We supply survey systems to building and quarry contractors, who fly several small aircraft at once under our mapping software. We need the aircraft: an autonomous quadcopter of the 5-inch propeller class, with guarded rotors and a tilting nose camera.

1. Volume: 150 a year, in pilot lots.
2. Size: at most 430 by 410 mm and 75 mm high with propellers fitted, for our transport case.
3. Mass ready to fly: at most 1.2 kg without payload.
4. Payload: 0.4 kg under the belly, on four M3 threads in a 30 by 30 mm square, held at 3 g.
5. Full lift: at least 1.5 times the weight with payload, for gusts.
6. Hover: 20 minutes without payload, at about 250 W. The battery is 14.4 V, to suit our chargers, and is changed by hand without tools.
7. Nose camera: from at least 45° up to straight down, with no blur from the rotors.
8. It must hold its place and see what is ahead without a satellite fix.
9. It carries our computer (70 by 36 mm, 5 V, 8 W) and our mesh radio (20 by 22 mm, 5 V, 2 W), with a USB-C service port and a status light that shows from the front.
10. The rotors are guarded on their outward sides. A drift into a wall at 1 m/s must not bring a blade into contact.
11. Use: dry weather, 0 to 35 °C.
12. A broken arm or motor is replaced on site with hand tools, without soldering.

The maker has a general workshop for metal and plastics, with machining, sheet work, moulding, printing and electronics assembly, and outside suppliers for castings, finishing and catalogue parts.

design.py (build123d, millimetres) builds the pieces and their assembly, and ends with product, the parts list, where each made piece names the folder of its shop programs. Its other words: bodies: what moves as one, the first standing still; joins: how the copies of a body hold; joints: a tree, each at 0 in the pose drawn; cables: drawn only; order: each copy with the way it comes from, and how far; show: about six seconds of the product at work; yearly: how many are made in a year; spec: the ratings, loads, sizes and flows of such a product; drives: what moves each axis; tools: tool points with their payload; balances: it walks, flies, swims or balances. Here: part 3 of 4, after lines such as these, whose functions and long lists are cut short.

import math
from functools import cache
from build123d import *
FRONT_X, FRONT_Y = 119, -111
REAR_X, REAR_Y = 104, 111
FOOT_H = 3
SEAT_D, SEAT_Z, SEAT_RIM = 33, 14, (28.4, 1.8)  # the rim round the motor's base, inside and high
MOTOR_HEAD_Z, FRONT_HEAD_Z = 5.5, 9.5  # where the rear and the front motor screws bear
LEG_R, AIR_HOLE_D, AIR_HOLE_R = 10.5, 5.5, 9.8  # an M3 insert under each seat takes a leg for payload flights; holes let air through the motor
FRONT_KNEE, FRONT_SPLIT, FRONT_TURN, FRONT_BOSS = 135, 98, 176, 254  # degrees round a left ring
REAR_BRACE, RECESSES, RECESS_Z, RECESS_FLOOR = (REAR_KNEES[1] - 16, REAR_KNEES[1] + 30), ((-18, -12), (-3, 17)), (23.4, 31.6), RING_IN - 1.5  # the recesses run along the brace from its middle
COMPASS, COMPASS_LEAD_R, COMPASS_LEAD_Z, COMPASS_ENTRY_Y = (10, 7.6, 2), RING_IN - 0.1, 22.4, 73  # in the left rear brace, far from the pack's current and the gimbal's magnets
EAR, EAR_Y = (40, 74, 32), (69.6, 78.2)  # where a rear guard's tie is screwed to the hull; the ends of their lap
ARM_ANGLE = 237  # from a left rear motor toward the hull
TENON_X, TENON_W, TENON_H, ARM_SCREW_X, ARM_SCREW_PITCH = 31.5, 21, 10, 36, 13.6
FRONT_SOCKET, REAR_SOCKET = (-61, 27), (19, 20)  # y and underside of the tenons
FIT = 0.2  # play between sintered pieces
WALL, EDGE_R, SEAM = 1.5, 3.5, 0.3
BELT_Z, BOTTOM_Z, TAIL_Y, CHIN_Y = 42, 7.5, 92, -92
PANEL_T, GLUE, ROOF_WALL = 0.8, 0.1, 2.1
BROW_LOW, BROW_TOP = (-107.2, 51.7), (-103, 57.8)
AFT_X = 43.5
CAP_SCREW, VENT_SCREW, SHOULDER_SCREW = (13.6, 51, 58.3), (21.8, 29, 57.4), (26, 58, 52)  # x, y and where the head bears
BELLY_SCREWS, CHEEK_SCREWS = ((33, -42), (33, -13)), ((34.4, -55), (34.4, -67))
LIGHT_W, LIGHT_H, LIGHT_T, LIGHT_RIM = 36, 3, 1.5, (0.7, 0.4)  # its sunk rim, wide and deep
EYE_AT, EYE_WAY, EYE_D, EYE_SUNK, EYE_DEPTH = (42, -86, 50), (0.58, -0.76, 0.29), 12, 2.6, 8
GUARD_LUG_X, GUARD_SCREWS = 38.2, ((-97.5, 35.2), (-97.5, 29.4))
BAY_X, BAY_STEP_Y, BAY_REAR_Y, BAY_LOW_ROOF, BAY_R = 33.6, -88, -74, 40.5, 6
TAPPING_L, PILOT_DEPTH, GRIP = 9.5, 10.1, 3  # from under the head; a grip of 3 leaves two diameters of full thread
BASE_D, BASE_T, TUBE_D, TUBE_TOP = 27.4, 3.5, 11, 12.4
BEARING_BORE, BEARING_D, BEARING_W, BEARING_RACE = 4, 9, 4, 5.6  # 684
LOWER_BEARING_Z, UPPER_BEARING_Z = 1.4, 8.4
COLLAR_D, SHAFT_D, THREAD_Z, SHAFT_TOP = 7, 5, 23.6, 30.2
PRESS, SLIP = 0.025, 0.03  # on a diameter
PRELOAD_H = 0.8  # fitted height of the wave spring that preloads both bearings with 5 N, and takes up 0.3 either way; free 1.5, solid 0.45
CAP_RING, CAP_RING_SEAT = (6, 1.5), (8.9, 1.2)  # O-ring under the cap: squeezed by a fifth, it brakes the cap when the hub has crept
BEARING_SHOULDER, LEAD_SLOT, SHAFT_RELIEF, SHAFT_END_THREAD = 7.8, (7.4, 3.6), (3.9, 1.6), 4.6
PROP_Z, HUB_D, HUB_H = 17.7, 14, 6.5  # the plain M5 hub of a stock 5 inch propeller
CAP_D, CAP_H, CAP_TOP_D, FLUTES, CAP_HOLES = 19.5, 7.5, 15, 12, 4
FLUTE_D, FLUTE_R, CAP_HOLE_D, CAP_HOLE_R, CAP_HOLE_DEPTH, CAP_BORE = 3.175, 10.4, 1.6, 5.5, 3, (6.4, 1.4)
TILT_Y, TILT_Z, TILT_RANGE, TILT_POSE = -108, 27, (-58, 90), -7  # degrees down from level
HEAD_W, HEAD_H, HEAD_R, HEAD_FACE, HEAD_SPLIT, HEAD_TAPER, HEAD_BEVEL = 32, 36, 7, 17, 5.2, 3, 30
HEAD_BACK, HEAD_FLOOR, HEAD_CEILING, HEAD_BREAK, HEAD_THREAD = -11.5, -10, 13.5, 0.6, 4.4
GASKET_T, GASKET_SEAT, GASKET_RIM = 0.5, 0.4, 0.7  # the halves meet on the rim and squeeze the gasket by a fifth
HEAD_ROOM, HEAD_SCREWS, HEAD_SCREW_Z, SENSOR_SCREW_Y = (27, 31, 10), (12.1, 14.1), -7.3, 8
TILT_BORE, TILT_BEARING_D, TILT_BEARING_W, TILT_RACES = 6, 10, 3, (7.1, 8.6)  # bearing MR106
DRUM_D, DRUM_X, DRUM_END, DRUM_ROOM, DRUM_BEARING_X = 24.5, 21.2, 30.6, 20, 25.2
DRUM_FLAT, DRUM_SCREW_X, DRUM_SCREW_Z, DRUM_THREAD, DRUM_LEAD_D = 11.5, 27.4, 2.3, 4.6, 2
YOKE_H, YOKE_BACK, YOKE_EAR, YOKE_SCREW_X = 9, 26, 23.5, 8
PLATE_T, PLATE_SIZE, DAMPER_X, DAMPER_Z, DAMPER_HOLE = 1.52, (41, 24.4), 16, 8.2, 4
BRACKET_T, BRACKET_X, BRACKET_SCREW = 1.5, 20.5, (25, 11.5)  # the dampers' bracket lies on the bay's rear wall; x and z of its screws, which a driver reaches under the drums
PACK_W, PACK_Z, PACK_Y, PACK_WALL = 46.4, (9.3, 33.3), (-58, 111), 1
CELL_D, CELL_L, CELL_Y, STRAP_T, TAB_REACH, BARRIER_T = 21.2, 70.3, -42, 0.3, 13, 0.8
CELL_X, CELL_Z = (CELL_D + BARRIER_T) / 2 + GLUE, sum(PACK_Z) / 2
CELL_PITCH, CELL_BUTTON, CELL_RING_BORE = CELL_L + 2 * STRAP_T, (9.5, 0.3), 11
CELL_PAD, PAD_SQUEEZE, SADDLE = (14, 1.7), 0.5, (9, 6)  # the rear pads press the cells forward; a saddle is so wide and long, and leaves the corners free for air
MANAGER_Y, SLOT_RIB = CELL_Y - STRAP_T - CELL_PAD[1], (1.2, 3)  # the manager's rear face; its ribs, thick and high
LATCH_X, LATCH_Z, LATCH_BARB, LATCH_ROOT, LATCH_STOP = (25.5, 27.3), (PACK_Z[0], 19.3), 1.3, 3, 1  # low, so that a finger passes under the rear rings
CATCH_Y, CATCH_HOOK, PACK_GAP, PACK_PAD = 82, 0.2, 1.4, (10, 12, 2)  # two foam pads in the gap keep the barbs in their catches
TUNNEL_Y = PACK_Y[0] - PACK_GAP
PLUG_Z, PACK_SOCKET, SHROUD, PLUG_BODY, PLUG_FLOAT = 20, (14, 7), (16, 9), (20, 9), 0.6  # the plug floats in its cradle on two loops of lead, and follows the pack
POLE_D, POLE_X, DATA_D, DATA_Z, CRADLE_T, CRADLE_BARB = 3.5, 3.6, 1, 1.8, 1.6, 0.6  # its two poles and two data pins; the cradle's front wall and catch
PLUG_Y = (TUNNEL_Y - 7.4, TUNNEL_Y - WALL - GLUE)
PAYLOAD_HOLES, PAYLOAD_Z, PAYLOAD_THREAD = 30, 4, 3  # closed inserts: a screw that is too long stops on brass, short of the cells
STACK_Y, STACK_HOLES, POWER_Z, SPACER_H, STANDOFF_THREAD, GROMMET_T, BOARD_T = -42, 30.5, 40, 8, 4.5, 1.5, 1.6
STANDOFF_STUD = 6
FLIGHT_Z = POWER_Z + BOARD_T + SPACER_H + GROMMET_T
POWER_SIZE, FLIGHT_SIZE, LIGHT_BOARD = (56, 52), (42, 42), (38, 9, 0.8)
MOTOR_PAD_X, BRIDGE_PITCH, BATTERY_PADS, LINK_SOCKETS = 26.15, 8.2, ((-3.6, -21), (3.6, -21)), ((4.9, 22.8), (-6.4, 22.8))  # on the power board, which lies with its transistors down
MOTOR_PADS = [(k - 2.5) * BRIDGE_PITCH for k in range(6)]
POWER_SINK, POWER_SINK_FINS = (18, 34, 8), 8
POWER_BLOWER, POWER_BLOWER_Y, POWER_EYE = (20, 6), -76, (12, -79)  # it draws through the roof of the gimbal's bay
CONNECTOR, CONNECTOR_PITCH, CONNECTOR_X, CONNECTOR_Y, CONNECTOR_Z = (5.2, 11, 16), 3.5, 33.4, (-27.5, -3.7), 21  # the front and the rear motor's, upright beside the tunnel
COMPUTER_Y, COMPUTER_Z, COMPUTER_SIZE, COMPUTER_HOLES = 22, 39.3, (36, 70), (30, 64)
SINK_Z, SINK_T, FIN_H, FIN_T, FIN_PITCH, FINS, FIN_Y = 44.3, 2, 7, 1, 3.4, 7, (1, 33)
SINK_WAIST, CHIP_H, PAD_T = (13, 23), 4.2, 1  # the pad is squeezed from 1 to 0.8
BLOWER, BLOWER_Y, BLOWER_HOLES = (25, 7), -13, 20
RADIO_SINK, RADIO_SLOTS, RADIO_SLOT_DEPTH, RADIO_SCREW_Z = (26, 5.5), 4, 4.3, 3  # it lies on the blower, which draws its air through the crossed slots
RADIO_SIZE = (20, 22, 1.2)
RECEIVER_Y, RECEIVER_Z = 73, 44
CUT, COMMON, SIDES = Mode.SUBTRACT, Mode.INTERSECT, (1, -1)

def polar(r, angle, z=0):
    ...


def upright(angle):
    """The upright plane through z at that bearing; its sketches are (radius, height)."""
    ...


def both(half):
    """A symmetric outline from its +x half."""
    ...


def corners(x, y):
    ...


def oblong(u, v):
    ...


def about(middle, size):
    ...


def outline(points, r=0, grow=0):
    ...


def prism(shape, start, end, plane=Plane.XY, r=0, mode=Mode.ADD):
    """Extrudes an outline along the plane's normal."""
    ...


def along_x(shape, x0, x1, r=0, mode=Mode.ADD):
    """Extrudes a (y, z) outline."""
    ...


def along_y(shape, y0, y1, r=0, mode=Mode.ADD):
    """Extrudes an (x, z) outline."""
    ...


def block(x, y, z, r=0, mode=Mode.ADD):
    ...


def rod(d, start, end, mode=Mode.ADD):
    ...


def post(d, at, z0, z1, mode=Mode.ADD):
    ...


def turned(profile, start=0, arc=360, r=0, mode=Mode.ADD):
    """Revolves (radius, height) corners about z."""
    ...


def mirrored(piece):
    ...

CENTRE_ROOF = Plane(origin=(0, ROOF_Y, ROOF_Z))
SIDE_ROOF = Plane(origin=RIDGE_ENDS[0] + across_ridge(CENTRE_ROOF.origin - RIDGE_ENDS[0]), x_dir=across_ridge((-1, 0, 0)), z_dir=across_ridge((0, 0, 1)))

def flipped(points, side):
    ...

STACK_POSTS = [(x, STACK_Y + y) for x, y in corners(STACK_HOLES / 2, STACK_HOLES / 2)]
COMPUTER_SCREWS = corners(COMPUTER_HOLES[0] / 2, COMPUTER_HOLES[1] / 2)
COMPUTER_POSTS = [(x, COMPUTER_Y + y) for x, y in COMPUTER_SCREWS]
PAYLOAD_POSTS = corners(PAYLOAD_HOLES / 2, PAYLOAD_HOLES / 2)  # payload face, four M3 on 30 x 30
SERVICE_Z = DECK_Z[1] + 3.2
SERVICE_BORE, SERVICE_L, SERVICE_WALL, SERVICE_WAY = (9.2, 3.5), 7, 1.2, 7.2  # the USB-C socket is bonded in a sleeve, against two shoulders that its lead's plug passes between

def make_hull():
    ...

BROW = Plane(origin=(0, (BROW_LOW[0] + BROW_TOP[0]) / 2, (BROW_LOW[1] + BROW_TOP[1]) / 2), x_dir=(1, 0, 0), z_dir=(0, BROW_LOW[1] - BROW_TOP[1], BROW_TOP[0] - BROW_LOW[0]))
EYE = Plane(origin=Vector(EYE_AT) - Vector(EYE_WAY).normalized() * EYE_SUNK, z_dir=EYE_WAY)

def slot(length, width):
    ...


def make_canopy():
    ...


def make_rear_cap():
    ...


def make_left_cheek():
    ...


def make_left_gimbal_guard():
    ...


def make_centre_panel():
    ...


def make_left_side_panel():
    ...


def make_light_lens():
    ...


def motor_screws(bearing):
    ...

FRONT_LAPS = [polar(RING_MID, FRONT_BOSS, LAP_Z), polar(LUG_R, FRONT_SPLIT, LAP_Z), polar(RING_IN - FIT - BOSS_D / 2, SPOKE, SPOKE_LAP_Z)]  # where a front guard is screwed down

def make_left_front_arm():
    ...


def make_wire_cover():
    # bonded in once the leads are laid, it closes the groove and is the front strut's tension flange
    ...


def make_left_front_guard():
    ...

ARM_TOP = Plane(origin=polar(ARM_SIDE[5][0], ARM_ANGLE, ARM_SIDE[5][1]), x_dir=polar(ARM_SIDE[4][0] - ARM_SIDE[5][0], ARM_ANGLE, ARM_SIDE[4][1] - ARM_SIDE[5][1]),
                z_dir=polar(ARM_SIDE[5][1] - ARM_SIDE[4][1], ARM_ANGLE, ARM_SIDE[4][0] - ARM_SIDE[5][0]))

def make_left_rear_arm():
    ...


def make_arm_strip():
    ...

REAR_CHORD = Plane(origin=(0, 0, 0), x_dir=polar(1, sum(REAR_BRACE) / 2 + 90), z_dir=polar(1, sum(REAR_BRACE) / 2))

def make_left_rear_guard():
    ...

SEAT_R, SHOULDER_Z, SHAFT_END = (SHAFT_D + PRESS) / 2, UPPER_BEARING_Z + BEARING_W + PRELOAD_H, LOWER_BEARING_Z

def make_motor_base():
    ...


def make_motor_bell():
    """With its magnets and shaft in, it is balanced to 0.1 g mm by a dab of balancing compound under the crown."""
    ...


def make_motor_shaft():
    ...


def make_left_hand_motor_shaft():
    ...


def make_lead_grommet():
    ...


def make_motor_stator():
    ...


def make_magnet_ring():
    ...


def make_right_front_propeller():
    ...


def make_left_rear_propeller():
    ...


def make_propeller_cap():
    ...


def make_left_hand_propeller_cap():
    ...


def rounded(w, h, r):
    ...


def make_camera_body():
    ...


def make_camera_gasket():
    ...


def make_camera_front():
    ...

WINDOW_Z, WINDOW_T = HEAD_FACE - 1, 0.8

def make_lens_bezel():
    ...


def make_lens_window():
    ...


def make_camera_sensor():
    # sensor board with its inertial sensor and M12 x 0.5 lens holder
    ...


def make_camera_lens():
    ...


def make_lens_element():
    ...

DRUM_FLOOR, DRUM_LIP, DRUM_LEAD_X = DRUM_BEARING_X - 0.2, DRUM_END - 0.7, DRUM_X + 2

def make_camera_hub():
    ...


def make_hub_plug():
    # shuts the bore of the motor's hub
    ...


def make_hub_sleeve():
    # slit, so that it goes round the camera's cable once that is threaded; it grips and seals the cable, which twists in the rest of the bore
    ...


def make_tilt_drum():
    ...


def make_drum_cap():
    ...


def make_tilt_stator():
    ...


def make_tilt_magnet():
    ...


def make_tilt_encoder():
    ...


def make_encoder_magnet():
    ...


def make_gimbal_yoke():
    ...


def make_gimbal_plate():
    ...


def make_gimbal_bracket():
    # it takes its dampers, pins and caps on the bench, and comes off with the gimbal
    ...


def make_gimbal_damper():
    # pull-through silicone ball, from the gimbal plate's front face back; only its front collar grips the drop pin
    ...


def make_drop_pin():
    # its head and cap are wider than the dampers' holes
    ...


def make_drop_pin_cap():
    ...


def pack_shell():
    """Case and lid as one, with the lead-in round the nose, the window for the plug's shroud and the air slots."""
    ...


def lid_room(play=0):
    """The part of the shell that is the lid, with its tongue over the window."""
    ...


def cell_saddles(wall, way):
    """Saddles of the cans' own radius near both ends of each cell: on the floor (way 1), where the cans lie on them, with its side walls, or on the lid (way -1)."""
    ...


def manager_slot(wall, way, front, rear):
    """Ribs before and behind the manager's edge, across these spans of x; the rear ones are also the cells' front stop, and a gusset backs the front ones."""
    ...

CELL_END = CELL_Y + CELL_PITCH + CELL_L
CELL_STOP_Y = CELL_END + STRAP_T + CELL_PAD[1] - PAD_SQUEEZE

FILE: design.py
def make_battery_case():
    half, (x0, x1), root, ear = PACK_W / 2, LATCH_X, PACK_Y[1] - LATCH_ROOT, (TAIL_Y + 2, TAIL_Y + 7)
    latch = [(half - 1, root), (x0 - 0.6, root), (x0, root - 0.6), (x0, CATCH_Y - 4.5), (x1 - 0.5, CATCH_Y - 4.5), (x1 + LATCH_BARB, CATCH_Y - 0.4), (x1 + LATCH_BARB, CATCH_Y + CATCH_HOOK), (x1, CATCH_Y),
             (x1, ear[0] - 1.2), (x1 + 3, ear[0]), (x1 + 3, ear[1] - 2), (x1, ear[1]), (x1, root + 1), (x1 + 1.5, root + 1.5), (x1 + 1.5, PACK_Y[1] - 0.6), (x1 + 0.9, PACK_Y[1]), (half - 1, PACK_Y[1])]
    with BuildPart() as part:
        add(pack_shell())
        add(lid_room(GLUE), mode=CUT)
        floor, inside, thick, stop = PACK_Z[0] + PACK_WALL, half - PACK_WALL, SLOT_RIB[0], CELL_Z + CELL_PAD[0] / 2
        cell_saddles(floor, 1)
        block(about(0, BARRIER_T), (CELL_Y - 0.5, CELL_END - 1), (floor - 0.5, CELL_Z + 4))  # barrier between the rows
        manager_slot(floor, 1, (0, inside + 0.5), (0, 17))
        for side in SIDES:
            for y in (MANAGER_Y - BOARD_T - GLUE - thick, MANAGER_Y + GLUE):  # the slot's sides
                block((side * (inside - 1.7), side * (inside + 0.5)), (y, y + thick), (floor - 0.5, PACK_Z[1] - PACK_WALL - GLUE))
            # the cells' rear stop, with a lead-in for its pad, and its rib to the end wall
            along_x([(CELL_STOP_Y, floor - 0.5), (CELL_STOP_Y + thick, floor - 0.5), (CELL_STOP_Y + thick, stop + 2), (CELL_STOP_Y + 0.6, stop + 2), (CELL_STOP_Y, stop)], *about(side * CELL_X, CELL_PAD[0] - 2))
            block(about(side * CELL_X, thick), (CELL_STOP_Y + 0.5, PACK_Y[1] - 0.5), (floor - 0.5, stop - 2))
        for side in SIDES:  # latches: 6 N on each ear frees its barb, a stop behind the ear takes the rest of a hand's force, and the fingers pull on the ridge at the root
            prism(flipped(latch, side), *LATCH_Z)
            block((side * (half - 0.5), side * (x0 - LATCH_STOP)), (ear[0], ear[1] - 2), LATCH_Z)
        rod(7.1, (0, PACK_Y[1] - 2, PLUG_Z), (0, PACK_Y[1] + 1, PLUG_Z), CUT)
    return part.part


def make_battery_lid():
    with BuildPart() as part:
        add(pack_shell())
        add(lid_room(), mode=COMMON)
        cell_saddles(PACK_Z[1] - PACK_WALL, -1)
        manager_slot(PACK_Z[1] - PACK_WALL, -1, (0, 19), (3, 12))
    return part.part


def make_cell():
    """Its positive button is at the top; the shoulder round it is the negative can."""
    with BuildPart() as part:
        post(CELL_D, (0, 0), 0, CELL_L - CELL_BUTTON[1])
        chamfer(part.edges().filter_by(GeomType.CIRCLE), 0.5)
        post(CELL_BUTTON[0], (0, 0), CELL_L - CELL_BUTTON[1], CELL_L)
    return part.part


def make_cell_ring():
    # fish paper between the shoulder and the tab that crosses it
    return sleeve(CELL_RING_BORE, CELL_D - 0.2, CELL_L - CELL_BUTTON[1], CELL_L)


def make_cell_tab():
    with BuildPart() as part:
        prism(Pos(TAB_REACH - 9, 0) * slot(18, 8), 0, STRAP_T)
    return part.part


def make_cell_bridge():
    with BuildPart() as part:
        prism(slot(2 * CELL_X + 12, 12), 0, STRAP_T)
    return part.part


def make_cell_pad():
    with BuildPart() as part:
        post(CELL_PAD[0], (0, 0), 0, CELL_PAD[1])
    return part.part


def keyed(size, grow=0):
    """The battery connector's section, whose two upper corners are cut off."""
    x, z = size[0] / 2, size[1] / 2
    return Pos(0, PLUG_Z) * outline(both([(x, -z), (x, z - 1.5), (x - 1.5, z)]), grow=grow)


def plug_pins():
    """Diameter, x, z and reach into the socket: the poles make first and break last."""
    return [*((POLE_D, side * POLE_X, PLUG_Z, 5) for side in SIDES), *((DATA_D, 0, PLUG_Z + side * DATA_Z, 3.5) for side in SIDES)]


def make_battery_manager():
    # management board with the pack's socket
    face, room = MANAGER_Y - BOARD_T, PACK_W - 2 * PACK_WALL
    with BuildPart() as part:
        along_y(keyed(PACK_SOCKET), PACK_Y[0], face)
        chamfer(part.faces().sort_by(Axis.Y)[0].edges(), PLUG_FLOAT)
        block(about(0, room - 2 * FIT), (face, MANAGER_Y), (PACK_Z[0] + PACK_WALL, PACK_Z[1] - PACK_WALL - FIT))
        for side in SIDES:
            block((side * 10, side * 19), (face - 1.4, face), about(CELL_Z, 14))
        for d, x, z, reach in plug_pins():
            rod(d + 0.05, (x, PACK_Y[0], z), (x, PACK_Y[0] + reach + 1.5, z), CUT)
    return part.part


def make_battery_plug():
    # its shroud finds the socket before the pins do; the poles' leads leave by its sides
    mouth = PACK_Y[0] + 7
    with BuildPart() as part:
        along_y(oblong(about(0, PLUG_BODY[0]), about(PLUG_Z, PLUG_BODY[1])), *PLUG_Y)
        along_y(oblong(about(0, SHROUD[0]), about(PLUG_Z, SHROUD[1])), PLUG_Y[1], mouth)
        along_y(keyed(PACK_SOCKET, 0.08), PACK_Y[0] - 0.5, mouth, mode=CUT)
        chamfer(part.faces().sort_by(Axis.Y)[-1].inner_wires()[0].edges(), PLUG_FLOAT)
        for d, x, z, reach in plug_pins():
            rod(d, (x, PLUG_Y[1], z), (x, PACK_Y[0] + reach - 0.8, z))
            add(Solid.make_cone(d / 2, 0.3 * d, 0.8, Plane(origin=(x, PACK_Y[0] + reach - 0.8, z), z_dir=(0, 1, 0))))
    return part.part


def make_battery_pad():
    with BuildPart() as part:
        block(about(0, PACK_PAD[0]), (0, PACK_PAD[2]), about(0, PACK_PAD[1]))
    return part.part


def make_power_button():
    with BuildPart() as part:
        turned([(0, -6), (3.5, -6), (3.5, 0), (4.5, 0), (4.5, 0.6), (2.8, 0.6), (2.8, 1.2), (0, 1.2)])
    return part.part


# ================================================================ Boards and sensors
def stack_board(size, hole, wire_holes=()):
    with BuildPart() as part:
        prism(rounded(*size, 3), 0, BOARD_T)
        for d, at in wire_holes:
            post(d, at, 0, BOARD_T, CUT)
        for at in corners(STACK_HOLES / 2, STACK_HOLES / 2):  # 30.5 x 30.5 stack
            post(hole, at, 0, BOARD_T, CUT)
    return part.part


def make_power_board():
    return stack_board(POWER_SIZE, 3.2, [*((3, at) for at in BATTERY_PADS), *((1.6, (side * MOTOR_PAD_X, y)) for side in SIDES for y in MOTOR_PADS)])


def make_flight_board():
    return stack_board(FLIGHT_SIZE, 4)


def make_light_board():
    with BuildPart() as part:
        prism(rounded(*LIGHT_BOARD[:2], 1), 0, LIGHT_BOARD[2])
    return part.part


def make_stack_standoff():
    with BuildPart() as part:
        prism(hexagon(4.5), 0, SPACER_H)
        post(3, (0, 0), -STANDOFF_STUD, 0)
        post(3, (0, 0), SPACER_H - STANDOFF_THREAD, SPACER_H, CUT)
    return part.part


def make_stack_grommet():
    with BuildPart() as part:
        turned([(1.5, -GROMMET_T), (2.9, -GROMMET_T), (2.9, 0), (2, 0), (2, BOARD_T), (2.9, BOARD_T), (2.9, BOARD_T + GROMMET_T), (1.5, BOARD_T + GROMMET_T)])
    return part.part


BLOWER_SCREWS = [(side * BLOWER_HOLES / 2, BLOWER_Y + side * BLOWER_HOLES / 2) for side in SIDES]


def make_computer():
    height = SINK_Z - COMPUTER_Z
    with BuildPart() as part:
        prism(rounded(*COMPUTER_SIZE, 2), 0, 1.2)
        block((-13, 13), (0, 26), (1.2, CHIP_H), 1)
        block((-12, 12), (-26, -6), (1.2, 3), 1)
        for x, y in (((14.4, 18), (-28, -4)), ((-18, -14.4), (-28, -4)), ((14.4, 18), (18, 26)), ((-6, 6), (31.4, 35))):  # sockets
            block(x, y, (1.2, 4))
        for at in COMPUTER_SCREWS:
            post(4.4, at, 1.2, height)
            post(2.3, at, 0, height, CUT)
    return part.part


def make_thermal_pad():
    with BuildPart() as part:
        block((-12, 12), (1, 25), (0, PAD_T))
    return part.part


def sink_outline():
    (x, y), (waist, reach) = (size / 2 for size in COMPUTER_SIZE), SINK_WAIST
    with BuildSketch() as sketch:
        add(outline(both([(x, -y), (x, waist - x - reach), (waist, -reach), (waist, reach), (x, reach + x - waist), (x, y)])))
        fillet([v for v in sketch.vertices() if abs(v.X) > waist + 1], 2)
        fillet([v for v in sketch.vertices() if abs(abs(v.X) - waist) < 0.01], 7)
    return sketch.sketch


def make_heat_sink():
    with BuildPart() as part:
        prism(sink_outline(), 0, SINK_T)
        for k in range(FINS):
            block(about((k - (FINS - 1) / 2) * FIN_PITCH, FIN_T), FIN_Y, (SINK_T, SINK_T + FIN_H))
        for at in COMPUTER_SCREWS:
            post(2.4, at, 0, SINK_T, CUT)
        for at in BLOWER_SCREWS:
            post(2, at, 0, SINK_T, CUT)
    return part.part


def make_blower():
    size, height = BLOWER
    with BuildPart() as part:
        block(about(0, size), about(BLOWER_Y, size), (0, height), 2)
        post(16, (0, BLOWER_Y), 1, height, CUT)
        block((-11, 6.5), (BLOWER_Y + 3, BLOWER_Y + size), (1, height - 1), mode=CUT)
        post(8, (0, BLOWER_Y), 1, height - 0.6)
        for k in range(11):
            prism(oblong((3.5, 7.5), (1.2, height - 1.2)), -0.25, 0.25, Plane(Pos(0, BLOWER_Y) * upright(360 * k / 11).location))
        for at in BLOWER_SCREWS:
            post(2.3, at, 0, height, CUT)
    return part.part


RADIO_SCREWS = [(x, y - BLOWER_Y) for x, y in BLOWER_SCREWS]


def make_radio_sink():
    size, height = RADIO_SINK
    with BuildPart() as part:
        prism(rounded(size, size, 2), 0, height)
        for k in range(RADIO_SLOTS):
            across = about((k - (RADIO_SLOTS - 1) / 2) * FIN_PITCH, FIN_PITCH - FIN_T)
            block(across, (-size, size), (0, RADIO_SLOT_DEPTH), mode=CUT)
            block((-size, size), across, (0, RADIO_SLOT_DEPTH), mode=CUT)
        for at in RADIO_SCREWS:
            post(2.4, at, 0, height, CUT)
            post(4.2, at, RADIO_SCREW_Z, height, CUT)
    return part.part


def make_power_sink():
    # bonded on the power board's bare upper side, whose copper planes bring it the transistors' heat
    (width, length, height), fin = POWER_SINK, 0.7
    with BuildPart() as part:
        block(about(0, width), about(0, length), (0, 1.2))
        for k in range(POWER_SINK_FINS):
            block(about((k / (POWER_SINK_FINS - 1) - 0.5) * (width - fin), fin), about(0, length), (1.2, height))
    return part.part


def make_power_blower():
    # draws from below and blows aft, along the power board's fins
    (size, height), (eye, y) = POWER_BLOWER, POWER_EYE
    with BuildPart() as part:
        block(about(0, size), about(POWER_BLOWER_Y, size), (0, height), 2)
        post(eye, (0, y), 0, height - 0.8, CUT)
        block((-7.5, 7.5), (y + 2, POWER_BLOWER_Y + size), (0.8, height - 0.8), mode=CUT)
        post(6, (0, y), 1, height - 0.4)
        for k in range(9):
            prism(oblong((2.6, eye / 2 - 0.4), (1.2, height - 1.2)), -0.2, 0.2, Plane(Pos(0, y) * upright(40 * k).location))
    return part.part


def make_motor_connector():
    # the mated pair: the arm's half below, the power board's half, which pulls off upward, above
    thick, wide, high = CONNECTOR
    with BuildPart() as part:
        block(about(0, thick), about(0, wide), (0, high - 6), 1)
        prism([(0.5 - thick / 2, 1.5 - wide / 2), (1.5 - thick / 2, 0.5 - wide / 2), (thick / 2 - 0.5, 0.5 - wide / 2), (thick / 2 - 0.5, wide / 2 - 0.5), (0.5 - thick / 2, wide / 2 - 0.5)], high - 6, high - 5)
        block(about(0, thick - 0.4), about(0, wide), (high - 5, high), 1)
    return part.part


def make_compass():
    length, width, height = COMPASS
    with BuildPart() as part:
        block(about(0, length), about(0, width), (-0.8, 0), 1.2)
        block(about(-1.5, 3), about(0, 3), (-height, -0.8))
    return part.part


def make_satellite_receiver():
    with BuildPart() as part:
        block((-10, 10), (-10, 10), (0, 3), 1)
        block((-9, 9), (-9, 9), (3, 7), 2)
    return part.part


def make_mesh_radio():
    # its ground pad is bonded on its sink with a peelable thermal tape
    width, length, board = RADIO_SIZE
    with BuildPart() as part:
        block(about(0, width), about(0, length), (0, board))
        block((-8, 8), (-8, 8), (board, board + 2.6))
    return part.part


def make_antenna():
    with BuildPart() as part:
        block((-0.2, 0.2), (-7, 7), (-6, 6))
    return part.part


def make_downward_sensor():
    with BuildPart() as part:
        block((-9, 9), (-4.5, 4.5), (0, 6.5), 0.5)
        post(5, (-4, 0), 0, 0.8, CUT)
        for x in (2.5, 6):
            post(2.4, (x, 0), 0, 0.6, CUT)
    return part.part


def make_service_socket():
    with BuildPart() as part:  # USB-C receptacle
        along_y(oblong((-4.5, 4.5), (-1.65, 1.65)), -SERVICE_L, 0, 1.5)
        along_y(oblong((-4.17, 4.17), (-1.28, 1.28)), -6.2, 0, 1.2, CUT)
        block((-3.35, 3.35), (-6.2, -1.7), (-0.35, 0.35))
    return part.part


def make_vision_camera():
    r = EYE_D / 2
    with BuildPart() as part:
        turned([(0, -EYE_DEPTH), (4, -EYE_DEPTH), (4, -2), (r, -2), (r, -0.3), (r - 0.3, 0), (r - 1.2, 0), (3.2, -0.8), (3.2, 0.2), (2.4, 0.2), (2.1, -0.3), (1.2, 0.1), (0, 0.2)])
    return part.part


# ================================================================ Standard parts
def hexagon(key):
    return [tuple(polar(key / math.sqrt(3), 60 * k))[:2] for k in range(6)]


def socket_screw(d, length, head, height, key):
    with BuildPart() as part:
        turned([(0, -length), (0.38 * d, -length), (d / 2, 0.12 * d - length), (d / 2, 0), (head / 2, 0), (head / 2, 0.9 * height), (head / 2 - 0.1 * height, height), (0, height)])
        prism(hexagon(key), 0.45 * height, height, mode=CUT)
    return part.part


def button_screw(length):
    with BuildPart() as part:
        turned([(0, -length), (1.15, -length), (1.5, 0.36 - length), (1.5, 0), (2.85, 0), (2.85, 0.25), (2.6, 0.66), (2, 1.25), (1.2, 1.65), (0, 1.65)])
        prism(hexagon(2), 0.65, 1.65, mode=CUT)
    return part.part


def make_tapping_screw():
    with BuildPart() as part:
        turned([(0, -TAPPING_L), (0.2, -TAPPING_L), (1.1, 1.76 - TAPPING_L), (1.1, 0), (2.1, 0), (2.1, 1.06), (1.4, 1.83), (0, 1.83)])
        for x, y in ((1.1, 0.25), (0.25, 1.1)):
            block((-x, x), (-y, y), (0.85, 2), mode=CUT)
    return part.part


def sleeve(bore, outside, z0, z1):
    with BuildPart() as part:
        turned(oblong((bore / 2, outside / 2), (z0, z1)))
    return part.part


def outer_ring(bore, d, width):
    r = d / 2
    with BuildPart() as part:
        turned([(bore / 2, 0), (r - 0.3, 0), (r, 0.3), (r, width - 0.3), (r - 0.3, width), (bore / 2, width)])
    return part.part


def inner_ring(bore, d, width):
    with BuildPart() as part:
        turned(oblong((bore / 2, d / 2), (0, width)), r=0.2)
    return part.part


def make_bearing_outer_ring():
    return outer_ring(BEARING_RACE + 0.3, BEARING_D, BEARING_W)


def make_bearing_inner_ring():
    return inner_ring(BEARING_BORE, BEARING_RACE, BEARING_W)


def make_tilt_bearing_outer_ring():
    return outer_ring(TILT_RACES[0] + 0.3, TILT_BEARING_D, TILT_BEARING_W)


def make_tilt_bearing_inner_ring():
    return inner_ring(TILT_BORE, TILT_RACES[0], TILT_BEARING_W)


def make_preload_spring():
    return sleeve(BEARING_BORE + 0.1, BEARING_RACE, 0, PRELOAD_H)


def make_cap_ring():
    with BuildPart() as part:
        Torus(sum(CAP_RING) / 2, CAP_RING[1] / 2)
    return part.part


def make_payload_insert():
    with BuildPart() as part:
        post(4, (0, 0), -4, 0)
        post(3, (0, 0), -PAYLOAD_THREAD, 0, CUT)
    return part.part


def make_foot():
    with BuildPart() as part:
        turned([(0, -FOOT_H), (4.2, -FOOT_H), (5, 0), (0, 0)])
    return part.part


# ================================================================ The other hand
def make_right_cheek():
    return mirrored(make_left_cheek())


def make_right_gimbal_guard():
    return mirrored(make_left_gimbal_guard())


def make_right_side_panel():
    return mirrored(make_left_side_panel())


def make_right_front_arm():
    return mirrored(make_left_front_arm())


def make_right_front_guard():
    return mirrored(make_left_front_guard())


def make_right_rear_arm():
    return mirrored(make_left_rear_arm())


def make_right_rear_guard():
    return mirrored(make_left_rear_guard())


def make_left_front_propeller():
    return mirrored(make_right_front_propeller())


def make_right_rear_propeller():
    return mirrored(make_left_rear_propeller())

# ================================================================ Places
# front left, front right, rear right, rear left; each turned so that its leads leave along the arm
MOTOR_AT = [(FRONT_X, FRONT_Y), (-FRONT_X, FRONT_Y), (-REAR_X, REAR_Y), (REAR_X, REAR_Y)]
MOTORS = [Pos(x, y, SEAT_Z) * Rot(0, 0, a) for (x, y), a in zip(MOTOR_AT, (FRONT_KNEE, 180 - FRONT_KNEE, 180 - ARM_ANGLE, ARM_ANGLE))]
ROTORS = [Pos(x, y, SEAT_Z) * Rot(0, 0, a) for (x, y), a in zip(MOTOR_AT, (146, 34, 16, -6))]
PROPELLERS = [rotor * Pos(0, 0, PROP_Z) for rotor in ROTORS]
UPSIDE_DOWN = Rot(180, 0, 0)
TILT = Pos(0, TILT_Y, TILT_Z)
HEAD = TILT * Rot(90 + TILT_POSE, 0, 0)
DRUMS = [Plane(origin=(0, TILT_Y, TILT_Z), x_dir=(0, 1, 0), z_dir=(side, 0, 0)).location for side in SIDES]
PLATE = TILT * Pos(0, YOKE_BACK, 0) * Rot(-90, 0, 0)
ARM_SCREWS = [(side * ARM_SCREW_X, dy, low) for y, low in (FRONT_SOCKET, REAR_SOCKET) for side in SIDES for dy in about(y, ARM_SCREW_PITCH)]
LIGHT_AT = (0, -96, BROW_LOW[1] + WALL)
RADIO_SINK_AT = Vector(0, COMPUTER_Y + BLOWER_Y, SINK_Z + SINK_T + BLOWER[1])
RADIO_AT, ANTENNA_AT = RADIO_SINK_AT + (0, 0, RADIO_SINK[1]), (AFT_X - WALL - 0.2, 41, 29)
POWER = Pos(0, STACK_Y, POWER_Z + BOARD_T) * Rot(0, 180, 0)
COMPASS_AT = Pos(REAR_X, REAR_Y) * REAR_CHORD.location * Pos(RECESSES[1][0] + 0.2 + COMPASS[0] / 2, sum(RECESS_Z) / 2, RECESS_FLOOR)
# the left row's buttons face the nose, the right row's the tail
CELLS = [Pos(side * CELL_X, CELL_Y + k * CELL_PITCH + CELL_L * (side > 0), CELL_Z) * Rot(side * 90, 0, 0) for side in SIDES for k in (0, 1)]
TAB_Y = (CELL_Y - STRAP_T, CELL_Y + CELL_L, CELL_Y + CELL_L + STRAP_T)


def handed(plane, side):
    """The place of a left piece's plane, or of its mirror image on the right."""
    flip = lambda v: Vector(side * v.X, v.Y, v.Z)
    return Plane(origin=flip(plane.origin), x_dir=flip(plane.x_dir) * side, z_dir=flip(plane.z_dir)).location


STRIP_PLANE = Plane(Pos(REAR_X, REAR_Y) * ARM_TOP.offset(-PANEL_T / 2).location)

if __name__ == "__main__":
    base, bell, shaft, stator, magnets, cap = make_motor_base(), make_motor_bell(), make_motor_shaft(), make_motor_stator(), make_magnet_ring(), make_propeller_cap()
    outer_race, inner_race, tilt_outer, tilt_inner = make_bearing_outer_ring(), make_bearing_inner_ring(), make_tilt_bearing_outer_ring(), make_tilt_bearing_inner_ring()
    hub, drum, drum_cap, damper, eye, strip, cover = make_camera_hub(), make_tilt_drum(), make_drum_cap(), make_gimbal_damper(), make_vision_camera(), make_arm_strip(), make_wire_cover()
    cell, tab, standoff, grommet, antenna, foot = make_cell(), make_cell_tab(), make_stack_standoff(), make_stack_grommet(), make_antenna(), make_foot()
    tapping, m3x6, m3x8, m3x12 = make_tapping_screw(), button_screw(6), button_screw(8), button_screw(12)
    m2x4, m2x5, m2x10, m2x12, m2x16 = (socket_screw(2, length, 3.8, 2, 1.5) for length in (4, 5, 10, 12, 16))
    m16x4, m16x16 = (socket_screw(1.6, length, 3, 1.6, 1.5) for length in (4, 16))
    m3_insert, m2_insert, washer = sleeve(3, 4, -4, 0), sleeve(2, 3, -3, 0), sleeve(2.2, 5, 0, 0.3)
    left_hand_shaft, left_hand_cap, lead_grommet = make_left_hand_motor_shaft(), make_left_hand_propeller_cap(), make_lead_grommet()
    cell_pad, cell_ring, battery_pad, payload_insert = make_cell_pad(), make_cell_ring(), make_battery_pad(), make_payload_insert()
    preload_spring, cap_ring, drop_pin, drop_pin_cap, connector = make_preload_spring(), make_cap_ring(), make_drop_pin(), make_drop_pin_cap(), make_motor_connector()
    drum_bush = sleeve(1.1, DRUM_LEAD_D - SLIP, DRUM_ROOM / 2, DRUM_FLAT)
    along_cell = Rot(-90, 0, 0)
    assembly = Compound(children=[
        Pos() * make_hull(),  # Hull-1
        Pos() * make_canopy(),  # Canopy-1
        Pos() * make_rear_cap(),  # Rear cap-1
        CENTRE_ROOF.location * make_centre_panel(),  # Centre panel-1
        handed(SIDE_ROOF, 1) * make_left_side_panel(),  # Left side panel-1
        handed(SIDE_ROOF, -1) * make_right_side_panel(),  # Right side panel-1
        BROW.offset(-LIGHT_T).location * make_light_lens(),  # Light lens-1
        Pos() * make_left_cheek(),  # Left cheek-1
        Pos() * make_right_cheek(),  # Right cheek-1
        *[handed(EYE, side) * eye for side in SIDES],  # Vision camera
        Pos() * make_left_gimbal_guard(),  # Left gimbal guard-1
        Pos() * make_right_gimbal_guard(),  # Right gimbal guard-1
        Pos(MOTOR_AT[0]) * make_left_front_arm(),  # Left front arm-1
        Pos(MOTOR_AT[1]) * make_right_front_arm(),  # Right front arm-1
        Pos(MOTOR_AT[2]) * make_right_rear_arm(),  # Right rear arm-1
        Pos(MOTOR_AT[3]) * make_left_rear_arm(),  # Left rear arm-1
        Pos(MOTOR_AT[0]) * make_left_front_guard(),  # Left front guard-1
        Pos(MOTOR_AT[1]) * make_right_front_guard(),  # Right front guard-1
        Pos(MOTOR_AT[2]) * make_right_rear_guard(),  # Right rear guard-1
        Pos(MOTOR_AT[3]) * make_left_rear_guard(),  # Left rear guard-1
        handed(STRIP_PLANE, 1) * strip,  # Arm strip-1
        handed(STRIP_PLANE, -1) * Rot(0, 180, 0) * strip,  # Arm strip-2
        *[m * Pos(0, 0, -SEAT_Z) * cover for m in MOTORS[:2]],  # Wire cover
        *[Pos(x, y, FOOT_H) * foot for x, y in MOTOR_AT],  # Foot
        *[m * Pos(-LEG_R, 0, FOOT_H - SEAT_Z) * UPSIDE_DOWN * m3_insert for m in MOTORS],  # Leg insert
        *[m * base for m in MOTORS],  # Motor base
        *[m * stator for m in MOTORS],  # Motor stator
        *[r * bell for r in ROTORS],  # Motor bell
        *[m * magnets for m in MOTORS],  # Magnet ring
        *[m * shaft for m in MOTORS[1::2]],  # Motor shaft
        *[m * left_hand_shaft for m in MOTORS[::2]],  # Left-hand motor shaft
        *[m * lead_grommet for m in MOTORS],  # Lead grommet
        *[m * Pos(0, 0, z) * outer_race for m in MOTORS for z in (LOWER_BEARING_Z, UPPER_BEARING_Z)],  # Bearing outer ring
        *[m * Pos(0, 0, z) * inner_race for m in MOTORS for z in (LOWER_BEARING_Z, UPPER_BEARING_Z)],  # Bearing inner ring
        *[m * Pos(0, 0, UPPER_BEARING_Z + BEARING_W) * preload_spring for m in MOTORS],  # Preload spring
        *[m * Pos(0, 0, LOWER_BEARING_Z - 0.3) * washer for m in MOTORS],  # Shaft washer
        *[m * Pos(0, 0, LOWER_BEARING_Z - 0.3) * UPSIDE_DOWN * m2x4 for m in MOTORS],  # Shaft screw
        *[m * Pos(at) * Pos(0, 0, FRONT_HEAD_Z - SEAT_Z) * UPSIDE_DOWN * m3x8 for m in MOTORS[:2] for at in motor_screws(0)],  # Front motor screw
        *[m * Pos(at) * Pos(0, 0, MOTOR_HEAD_Z - SEAT_Z) * UPSIDE_DOWN * m3x12 for m in MOTORS[2:] for at in motor_screws(0)],  # Motor screw
        *[Pos(side * CONNECTOR_X, y, CONNECTOR_Z) * Rot(0, 0, 90 - 90 * side) * connector for y in CONNECTOR_Y for side in SIDES],  # Motor connector
        PROPELLERS[0] * make_left_front_propeller(),  # Left front propeller-1
        PROPELLERS[1] * make_right_front_propeller(),  # Right front propeller-1
        PROPELLERS[2] * make_right_rear_propeller(),  # Right rear propeller-1
        PROPELLERS[3] * make_left_rear_propeller(),  # Left rear propeller-1
        *[Pos(x, y, SEAT_Z + PROP_Z + HUB_H) * cap for x, y in MOTOR_AT[1::2]],  # Propeller cap
        *[Pos(x, y, SEAT_Z + PROP_Z + HUB_H) * left_hand_cap for x, y in MOTOR_AT[::2]],  # Left-hand propeller cap
        *[p * Pos(0, 0, HUB_H + CAP_RING_SEAT[1] / 2) * cap_ring for p in PROPELLERS],  # Cap ring
        HEAD * make_camera_body(),  # Camera body-1
        HEAD * Pos(0, 0, HEAD_SPLIT - GASKET_SEAT) * make_camera_gasket(),  # Camera gasket-1
        HEAD * make_camera_front(),  # Camera front-1
        HEAD * make_lens_bezel(),  # Lens bezel-1
        HEAD * Pos(0, 0, WINDOW_Z) * make_lens_window(),  # Lens window-1
        HEAD * make_camera_sensor(),  # Camera sensor-1
        HEAD * make_camera_lens(),  # Camera lens-1
        HEAD * make_lens_element(),  # Lens element-1
        *[HEAD * Pos(x, y, HEAD_SCREW_Z) * UPSIDE_DOWN * m16x16 for x, y in corners(*HEAD_SCREWS)],  # Camera screw
        *[HEAD * Pos(0, side * SENSOR_SCREW_Y, HEAD_BACK) * UPSIDE_DOWN * m16x4 for side in SIDES],  # Sensor screw
        *[d * hub for d in DRUMS],  # Camera hub
        *[d * drum for d in DRUMS],  # Tilt drum
        *[d * drum_cap for d in DRUMS],  # Drum cap
        *[d * Pos(0, 0, DRUM_BEARING_X) * tilt_outer for d in DRUMS],  # Tilt bearing outer ring
        *[d * Pos(0, 0, DRUM_BEARING_X) * tilt_inner for d in DRUMS],  # Tilt bearing inner ring
        DRUMS[0] * make_tilt_stator(),  # Tilt stator-1
        DRUMS[0] * make_tilt_magnet(),  # Tilt magnet-1
        DRUMS[1] * make_tilt_encoder(),  # Tilt encoder-1
        DRUMS[1] * make_encoder_magnet(),  # Encoder magnet-1
        DRUMS[0] * make_hub_plug(),  # Hub plug-1
        DRUMS[1] * make_hub_sleeve(),  # Hub sleeve-1
        *[d * Pos(0, 0, DRUM_LEAD_X) * Rot(0, 90, 0) * drum_bush for d in DRUMS],  # Drum bush
        TILT * make_gimbal_yoke(),  # Gimbal yoke-1
        *[TILT * Pos(x, YOKE_EAR, z) * Rot(-90, 0, 0) * m2x16 for x, z in corners(DRUM_SCREW_X, DRUM_SCREW_Z)],  # Drum screw
        PLATE * make_gimbal_plate(),  # Gimbal plate-1
        *[PLATE * Pos(side * YOKE_SCREW_X, 0, PLATE_T) * m2x5 for side in SIDES],  # Yoke screw
        Pos() * make_gimbal_bracket(),  # Gimbal bracket-1
        *[Pos(side * BRACKET_SCREW[0], BAY_REAR_Y, BRACKET_SCREW[1]) * Rot(90, 0, 0) * m2_insert for side in SIDES],  # Bracket insert
        *[Pos(side * BRACKET_SCREW[0], BAY_REAR_Y - BRACKET_T, BRACKET_SCREW[1]) * Rot(90, 0, 0) * m2x5 for side in SIDES],  # Bracket screw
        *[PLATE * Pos(at) * damper for at in corners(DAMPER_X, DAMPER_Z)],  # Gimbal damper
        *[PLATE * Pos(at) * drop_pin for at in corners(DAMPER_X, DAMPER_Z)],  # Drop pin
        *[PLATE * Pos(at) * drop_pin_cap for at in corners(DAMPER_X, DAMPER_Z)],  # Drop pin cap
        Pos() * make_battery_case(),  # Battery case-1
        Pos() * make_battery_lid(),  # Battery lid-1
        *[place * cell for place in CELLS],  # Cell
        *[place * cell_ring for place in CELLS],  # Cell ring
        *[Pos(side * CELL_X, y, CELL_Z) * along_cell * Rot(0, 0, 90 - 45 * side if k else 45 * side - 90) * tab for side in SIDES for k, y in enumerate(TAB_Y)],  # Cell tab
        Pos(0, CELL_END, CELL_Z) * along_cell * make_cell_bridge(),  # Cell bridge-1
        *[Pos(side * CELL_X, y, CELL_Z) * along_cell * cell_pad for y in (MANAGER_Y, CELL_END + STRAP_T) for side in SIDES],  # Cell pad
        Pos() * make_battery_manager(),  # Battery manager-1
        Pos(0, PACK_Y[1], PLUG_Z) * along_cell * make_power_button(),  # Power button-1
        Pos() * make_battery_plug(),  # Battery plug-1
        *[Pos(side * 16, TUNNEL_Y, CELL_Z) * battery_pad for side in SIDES],  # Battery pad
        POWER * make_power_board(),  # Power board-1
        Pos(0, STACK_Y, POWER_Z + BOARD_T) * make_power_sink(),  # Power sink-1
        Pos(0, 0, BELT_Z) * make_power_blower(),  # Power blower-1
        Pos(0, STACK_Y, FLIGHT_Z) * make_flight_board(),  # Flight board-1
        Pos(LIGHT_AT) * make_light_board(),  # Light board-1
        *[Pos(x, y, POWER_Z + BOARD_T) * standoff for x, y in STACK_POSTS],  # Stack standoff
        *[Pos(x, y, FLIGHT_Z) * grommet for x, y in STACK_POSTS],  # Stack grommet
        *[Pos(x, y, FLIGHT_Z + BOARD_T + GROMMET_T) * m3x8 for x, y in STACK_POSTS],  # Stack screw
        *[Pos(x, y, POWER_Z) * m3_insert for x, y in STACK_POSTS],  # Stack insert
        Pos(0, COMPUTER_Y, COMPUTER_Z) * make_computer(),  # Computer-1
        Pos(0, COMPUTER_Y, COMPUTER_Z + CHIP_H) * make_thermal_pad(),  # Thermal pad-1
        Pos(0, COMPUTER_Y, SINK_Z) * make_heat_sink(),  # Heat sink-1
        Pos(0, COMPUTER_Y, SINK_Z + SINK_T) * make_blower(),  # Blower-1
        Pos(RADIO_SINK_AT) * make_radio_sink(),  # Radio sink-1
        *[Pos(RADIO_SINK_AT) * Pos(x, y, RADIO_SCREW_Z) * m2x12 for x, y in RADIO_SCREWS],  # Blower screw
        *[Pos(x, y, SINK_Z + SINK_T) * m2x10 for x, y in COMPUTER_POSTS],  # Computer screw
        *[Pos(x, y, COMPUTER_Z) * m2_insert for x, y in COMPUTER_POSTS],  # Computer insert
        Pos(0, RECEIVER_Y, RECEIVER_Z) * make_satellite_receiver(),  # Satellite receiver-1
        COMPASS_AT * make_compass(),  # Compass-1
        Pos(RADIO_AT) * make_mesh_radio(),  # Mesh radio-1
        *[Pos(side * ANTENNA_AT[0], *ANTENNA_AT[1:]) * antenna for side in SIDES],  # Antenna
        Pos(0, -66, BOTTOM_Z) * make_downward_sensor(),  # Downward sensor-1
        Pos(0, TAIL_Y, SERVICE_Z) * make_service_socket(),  # Service socket-1
        *[Pos(x, y, PAYLOAD_Z) * UPSIDE_DOWN * payload_insert for x, y in PAYLOAD_POSTS],  # Payload insert
        *[Pos(at) * UPSIDE_DOWN * m3_insert for at in ARM_SCREWS],  # Arm insert
        *[Pos(x, y, z - 2) * UPSIDE_DOWN * m3x6 for x, y, z in ARM_SCREWS],  # Arm screw
        *[Pos(side * x, y, z) * tapping for x, y, z in (VENT_SCREW, SHOULDER_SCREW) for side in SIDES],  # Canopy screw
        *[Pos(side * x, y, BELT_Z - 2) * UPSIDE_DOWN * tapping for x, y in BELLY_SCREWS for side in SIDES],  # Belly screw
        *[Pos(side * CAP_SCREW[0], *CAP_SCREW[1:]) * tapping for side in SIDES],  # Cap screw
        *[Pos(side * x, y, BELT_Z) * m2_insert for side in SIDES for x, y in CHEEK_SCREWS],  # Cheek insert
        *[Pos(side * x, y, BELT_Z + 2) * m2x5 for side in SIDES for x, y in CHEEK_SCREWS],  # Cheek screw
        *[Pos(side * GUARD_LUG_X, y, z) * Rot(0, side * 90, 0) * m2_insert for side in SIDES for y, z in GUARD_SCREWS],  # Gimbal guard insert
        *[Pos(side * (GUARD_LUG_X + 2), y, z) * Rot(0, side * 90, 0) * m2x5 for side in SIDES for y, z in GUARD_SCREWS],  # Gimbal guard screw
        *[Pos(side * (FRONT_X + at.X), FRONT_Y + at.Y, at.Z + GRIP) * tapping for side in SIDES for at in FRONT_LAPS],  # Front guard screw
        *[Pos(side * EAR[0], EAR[1], EAR[2] - GRIP) * UPSIDE_DOWN * tapping for side in SIDES],  # Rear guard screw
    ])


# ================================================================ The product
def n(name, *numbers):
    """Names of copies: the listed ones, or the first."""
    return [f"{name}-{k}" for k in numbers or (1,)]


def every(name, count):
    return n(name, *range(1, count + 1))


def made(name, material, finish, **more):
    return {name: {"folder": name.lower().replace(" ", "_").replace("-", "_"), "material": material, "finish": finish, **more}}


def thread(male, d, pitch, start, end):
    return {"male": male, "d": d, "pitch": pitch, "from": list(start), "to": list(end)}


def step(copies, way, travel):
    return {"put": copies if isinstance(copies, list) else [copies], "from": list(way), "travel": travel}


UP, DOWN, AHEAD, BEHIND = (0, 0, 1), (0, 0, -1), (0, -1, 0), (0, 1, 0)
VIEW = Plane(HEAD).z_dir
HANDS = (("Left", 1), ("Right", -1))
CORNERS = ("Left front", "Right front", "Right rear", "Left rear")
NYLON, CARBON, ANODISED = "#2b2c2e plastic", "#46474a plastic", "#1d1d1f anodised"
SINTERED = ["Hull", "Canopy", "Rear cap", "Drum cap", "Gimbal bracket", "Battery case", "Battery lid",
            *(f"{hand} {what}" for hand, _ in HANDS for what in ("cheek", "gimbal guard", "front arm", "front guard", "rear arm", "rear guard"))]

ROTOR_MOTOR = "frameless brushless outrunner motor 2306, 12 slots 14 poles, 2700 rpm/V, 14.4 V 48 A"
TILT_MOTOR = "frameless brushless gimbal motor 20 x 4, 9 slots 12 poles, 5 V 0.5 A"
TILT_BEARING, DROP_PIN = "shielded ball bearing MR106ZZ 6 x 10 x 3", "nylon anti-drop pin 1.6 x 13.4 with push-on cap"

pieces = {}
for name in SINTERED:
    pieces |= made(name, "PA12", NYLON)
for name in ("Centre panel", "Left side panel", "Right side panel", "Arm strip"):
    pieces |= made(name, "PC", CARBON)
for corner, blades, sense, grams in zip(CORNERS, (2, 2, 3, 3), ("clockwise", "anticlockwise") * 2, (3.4, 3.4, 4.6, 4.6)):
    pieces[f"{corner} propeller"] = {"bought": f"stock 5 x 2.5 inch propeller, {blades} blades, {sense}, plain 5 mm bore, 36000 rpm",
                                     "material": "PA6-GF30", "finish": "#3c3d40 plastic", "grams": grams}
for name in ("Camera body", "Camera front", "Lens bezel", "Camera hub", "Tilt drum", "Gimbal yoke", "Heat sink", "Radio sink", "Motor base", "Propeller cap", "Left-hand propeller cap"):
    pieces |= made(name, "aluminium 6061-T6", ANODISED)
for name in ("Power board", "Flight board", "Light board"):
    pieces |= made(name, "FR4", "black plastic")
for name in ("Cell tab", "Cell bridge"):
    pieces |= made(name, "copper", "copper")
for name in ("Motor shaft", "Left-hand motor shaft"):
    pieces |= made(name, "stainless steel 303", "stainless steel")
pieces |= made("Motor bell", "aluminium 7075-T6", ANODISED) | made("Gimbal plate", "aluminium 5052-H32", ANODISED) | made("Wire cover", "aluminium 5052-H32", ANODISED)
pieces |= made("Light lens", "acrylic", "#9cf02a plastic") | made("Camera gasket", "silicone", "black rubber")
pieces["Motor base"]["threads"] = [thread(False, 3, 0.5, at, at + Vector(0, 0, BASE_T)) for at in motor_screws(0)]
pieces["Motor shaft"]["threads"] = pieces["Left-hand motor shaft"]["threads"] = [thread(True, 5, 0.8, (0, 0, SHAFT_TOP), (0, 0, THREAD_Z)), thread(False, 2, 0.4, (0, 0, SHAFT_END), (0, 0, SHAFT_END + SHAFT_END_THREAD))]
pieces["Propeller cap"]["threads"] = pieces["Left-hand propeller cap"]["threads"] = [thread(False, 5, 0.8, (0, 0, CAP_RING_SEAT[1]), (0, 0, CAP_H - CAP_BORE[1]))]
for name, standard in {
    "Bearing outer ring": "BEARING 684", "Bearing inner ring": "BEARING 684", "Shaft washer": "ISO7089 M2", "Shaft screw": "ISO4762 M2x4", "Motor screw": "ISO7380 M3x12",
    "Front motor screw": "ISO7380 M3x8", "Cap ring": "ORING 6x1.5",
    "Camera screw": "ISO4762 M1.6x16", "Sensor screw": "ISO4762 M1.6x4", "Drum screw": "ISO4762 M2x16", "Yoke screw": "ISO4762 M2x5", "Blower screw": "ISO4762 M2x12",
    "Bracket screw": "ISO4762 M2x5", "Computer screw": "ISO4762 M2x10", "Stack screw": "ISO7380 M3x8", "Arm screw": "ISO7380 M3x6", "Cheek screw": "ISO4762 M2x5", "Gimbal guard screw": "ISO4762 M2x5", "Foot": "FOOT 10x3",
    **dict.fromkeys(("Computer insert", "Cheek insert", "Gimbal guard insert", "Bracket insert"), "INSERT M2x3"),
    **dict.fromkeys(("Stack insert", "Leg insert", "Arm insert"), "INSERT M3x4"),
    **dict.fromkeys(("Canopy screw", "Belly screw", "Cap screw", "Front guard screw", "Rear guard screw"), "TAPPING 2.2x9.5"),
}.items():
    pieces[name] = {"bought": standard, **({"finish": "blackened steel"} if name.endswith("screw") else {})}
for name, (unit, material, finish, grams) in {
    "Motor stator": (ROTOR_MOTOR, "copper", "copper", 14),
    "Magnet ring": (ROTOR_MOTOR, "steel", "nickel", 7),
    "Tilt bearing outer ring": (TILT_BEARING, "steel", "steel", 0.5),
    "Tilt bearing inner ring": (TILT_BEARING, "steel", "steel", 0.25),
    "Tilt stator": (TILT_MOTOR, "copper", "copper", 3.5),
    "Tilt magnet": (TILT_MOTOR, "steel", "nickel", 2.5),
    "Tilt encoder": ("absolute magnetic ring encoder board, 12 bit, 3.3 V", "FR4", "green plastic", 0.6),
    "Encoder magnet": ("diametric ring magnet 12.8 x 8 x 2", "steel", "nickel", 1.2),
    "Camera sensor": ("camera module 12 MP 1/2.3 inch with inertial sensor and M12 holder, 3.3 V", "FR4", "black plastic", 4),
    "Camera lens": ("M12 x 0.5 lens, f/2.8", "aluminium", "black plastic", 4),
    "Lens element": ("M12 x 0.5 lens, f/2.8", "glass", "#12564e plastic", 0.3),
    "Lens window": ("coated glass window 20 x 0.8", "glass", "#0e2422 clear", 0.6),
    "Vision camera": ("global shutter wide-angle camera module, 12 mm bezel, 3.3 V", "PC", "#0b0b0d plastic", 1.5),
    "Downward sensor": ("downward optical flow camera with infrared ranger, 5 V", "PC", "black plastic", 2),
    "Gimbal damper": ("silicone pull-through gimbal damper ball", "silicone", "black rubber", 0.35),
    "Drop pin": (DROP_PIN, "PA6", "black plastic", 0.07),
    "Drop pin cap": (DROP_PIN, "PA6", "black plastic", 0.05),
    "Stack grommet": ("silicone M3 flight controller grommet", "silicone", "blue rubber", 0.1),
    "Lead grommet": ("oval silicone cable grommet 7.5 x 3.7", "silicone", "black rubber", 0.05),
    "Hub sleeve": ("slit flanged silicone cable seal for a 4.8 hole and a 1 mm cable", "silicone", "black rubber", 0.1),
    "Hub plug": ("flanged silicone plug for a 4.8 hole", "silicone", "black rubber", 0.1),
    "Drum bush": ("slit silicone cable sleeve 2 x 1.1", "silicone", "black rubber", 0.01),
    "Preload spring": ("crest-to-crest bearing preload wave spring 4.1 x 5.6, free height 1.5, 5 N at 0.8", "stainless steel", "stainless steel", 0.03),
    "Payload insert": ("knurled closed-end brass heat-set insert M3 x 4", "brass", "brass", 0.25),
    "Cell ring": ("adhesive fish-paper insulating ring for 21700 cells, 21 x 11 x 0.3", "card", "#4f7a55 plastic", 0.08),
    "Battery pad": ("adhesive soft foam pad 10 x 12 x 2", "foam", "black rubber", 0.05),
    "Cell pad": ("adhesive insulating foam pad 14 x 1.7", "foam", "black rubber", 0.05),
    "Stack standoff": ("male-female hexagon standoff M3 x 8, 4.5 across flats", "aluminium", ANODISED, 0.4),
    "Cell": ("21700 lithium-ion cell 3.6 V 5 Ah 60 A", "steel", "#3f7f5f plastic", 68),
    "Battery manager": ("4S 60 A battery protection and balancing board with fuse, thermistor, serial port, switch input and socket", "FR4", "green plastic", 8),
    "Battery plug": ("shrouded keyed two-pole battery plug 60 A with two data pins", "PA6", "yellow plastic", 3.5),
    "Motor connector": ("keyed three-pole connector pair with click-in 2 mm gold contacts, 20 A held, 50 A peak", "PA6", "yellow plastic", 2),
    "Power button": ("momentary power push button, 7 mm", "PC", "black plastic", 1),
    "Computer": ("autonomy computer module 70 x 36, 5 V 8 W", "FR4", "#1c3a2a plastic", 16),
    "Thermal pad": ("soft thermal pad 24 x 24 x 1", "silicone", "grey rubber", 1.6),
    "Blower": ("blower fan 25 x 25 x 7, 5 V 0.6 W", "PBT-GF30", "black plastic", 4),
    "Power blower": ("blower fan 20 x 20 x 6, 5 V 0.3 W", "PBT-GF30", "black plastic", 2.5),
    "Power sink": ("extruded aluminium heat sink 18 x 34 x 8 with insulating thermal adhesive", "aluminium", ANODISED, 5.5),
    "Satellite receiver": ("satellite receiver with patch antenna and I2C socket 20 x 20, 5 V", "FR4", "#b9a98a plastic", 7),
    "Compass": ("sealed three-axis compass module with lead, I2C, 5 V", "FR4", "black plastic", 0.3),
    "Mesh radio": ("2.4 GHz mesh radio module, 5 V 2 W", "FR4", "nickel", 4),
    "Antenna": ("2.4 GHz adhesive flexible antenna 14 x 12", "PET", "black plastic", 0.3),
    "Service socket": ("USB-C socket with lead", "steel", "nickel", 1),
}.items():
    pieces[name] = {"bought": unit, "material": material, "finish": finish, "grams": grams}
pieces["Camera sensor"]["threads"] = [thread(False, 12, 0.5, (0, 0, 3), (0, 0, -3)), *(thread(False, 1.6, 0.35, (0, y, HEAD_FLOOR), (0, y, HEAD_FLOOR + 3.4)) for y in about(0, 2 * SENSOR_SCREW_Y))]
pieces["Stack standoff"]["threads"] = [thread(True, 3, 0.5, (0, 0, 0), (0, 0, -STANDOFF_STUD)), thread(False, 3, 0.5, (0, 0, SPACER_H), (0, 0, SPACER_H - STANDOFF_THREAD))]
pieces["Payload insert"]["threads"] = [thread(False, 3, 0.5, (0, 0, 0), (0, 0, -PAYLOAD_THREAD))]
pieces["Camera lens"]["threads"] = [thread(True, 12, 0.5, (0, 0, -2), (0, 0, 7))]

bodies = {"frame": ["Hull-1"], "camera": [
    *(f"{name}-1" for name in ("Camera body", "Camera gasket", "Camera front", "Lens bezel", "Lens window", "Camera sensor", "Camera lens", "Lens element", "Tilt magnet", "Encoder magnet", "Hub plug", "Hub sleeve")),
    *every("Camera hub", 2), *every("Camera screw", 4), *every("Sensor screw", 2), *every("Tilt bearing inner ring", 2)]}

# The tilt range is the controller's; turned further by hand, the head meets the yoke before its cable is strained.
joints = [{"name": "camera tilt", "type": "hinge", "on": "frame", "moves": "camera", "at": [0, TILT_Y, TILT_Z], "axis": [1, 0, 0], "range": [limit - TILT_POSE for limit in TILT_RANGE]}]
drives = [{"joint": "camera tilt", "by": ["Tilt stator-1", "Tilt magnet-1"], "rated": 0.004, "peak": 0.009, "speed": 100, "brake": False}]
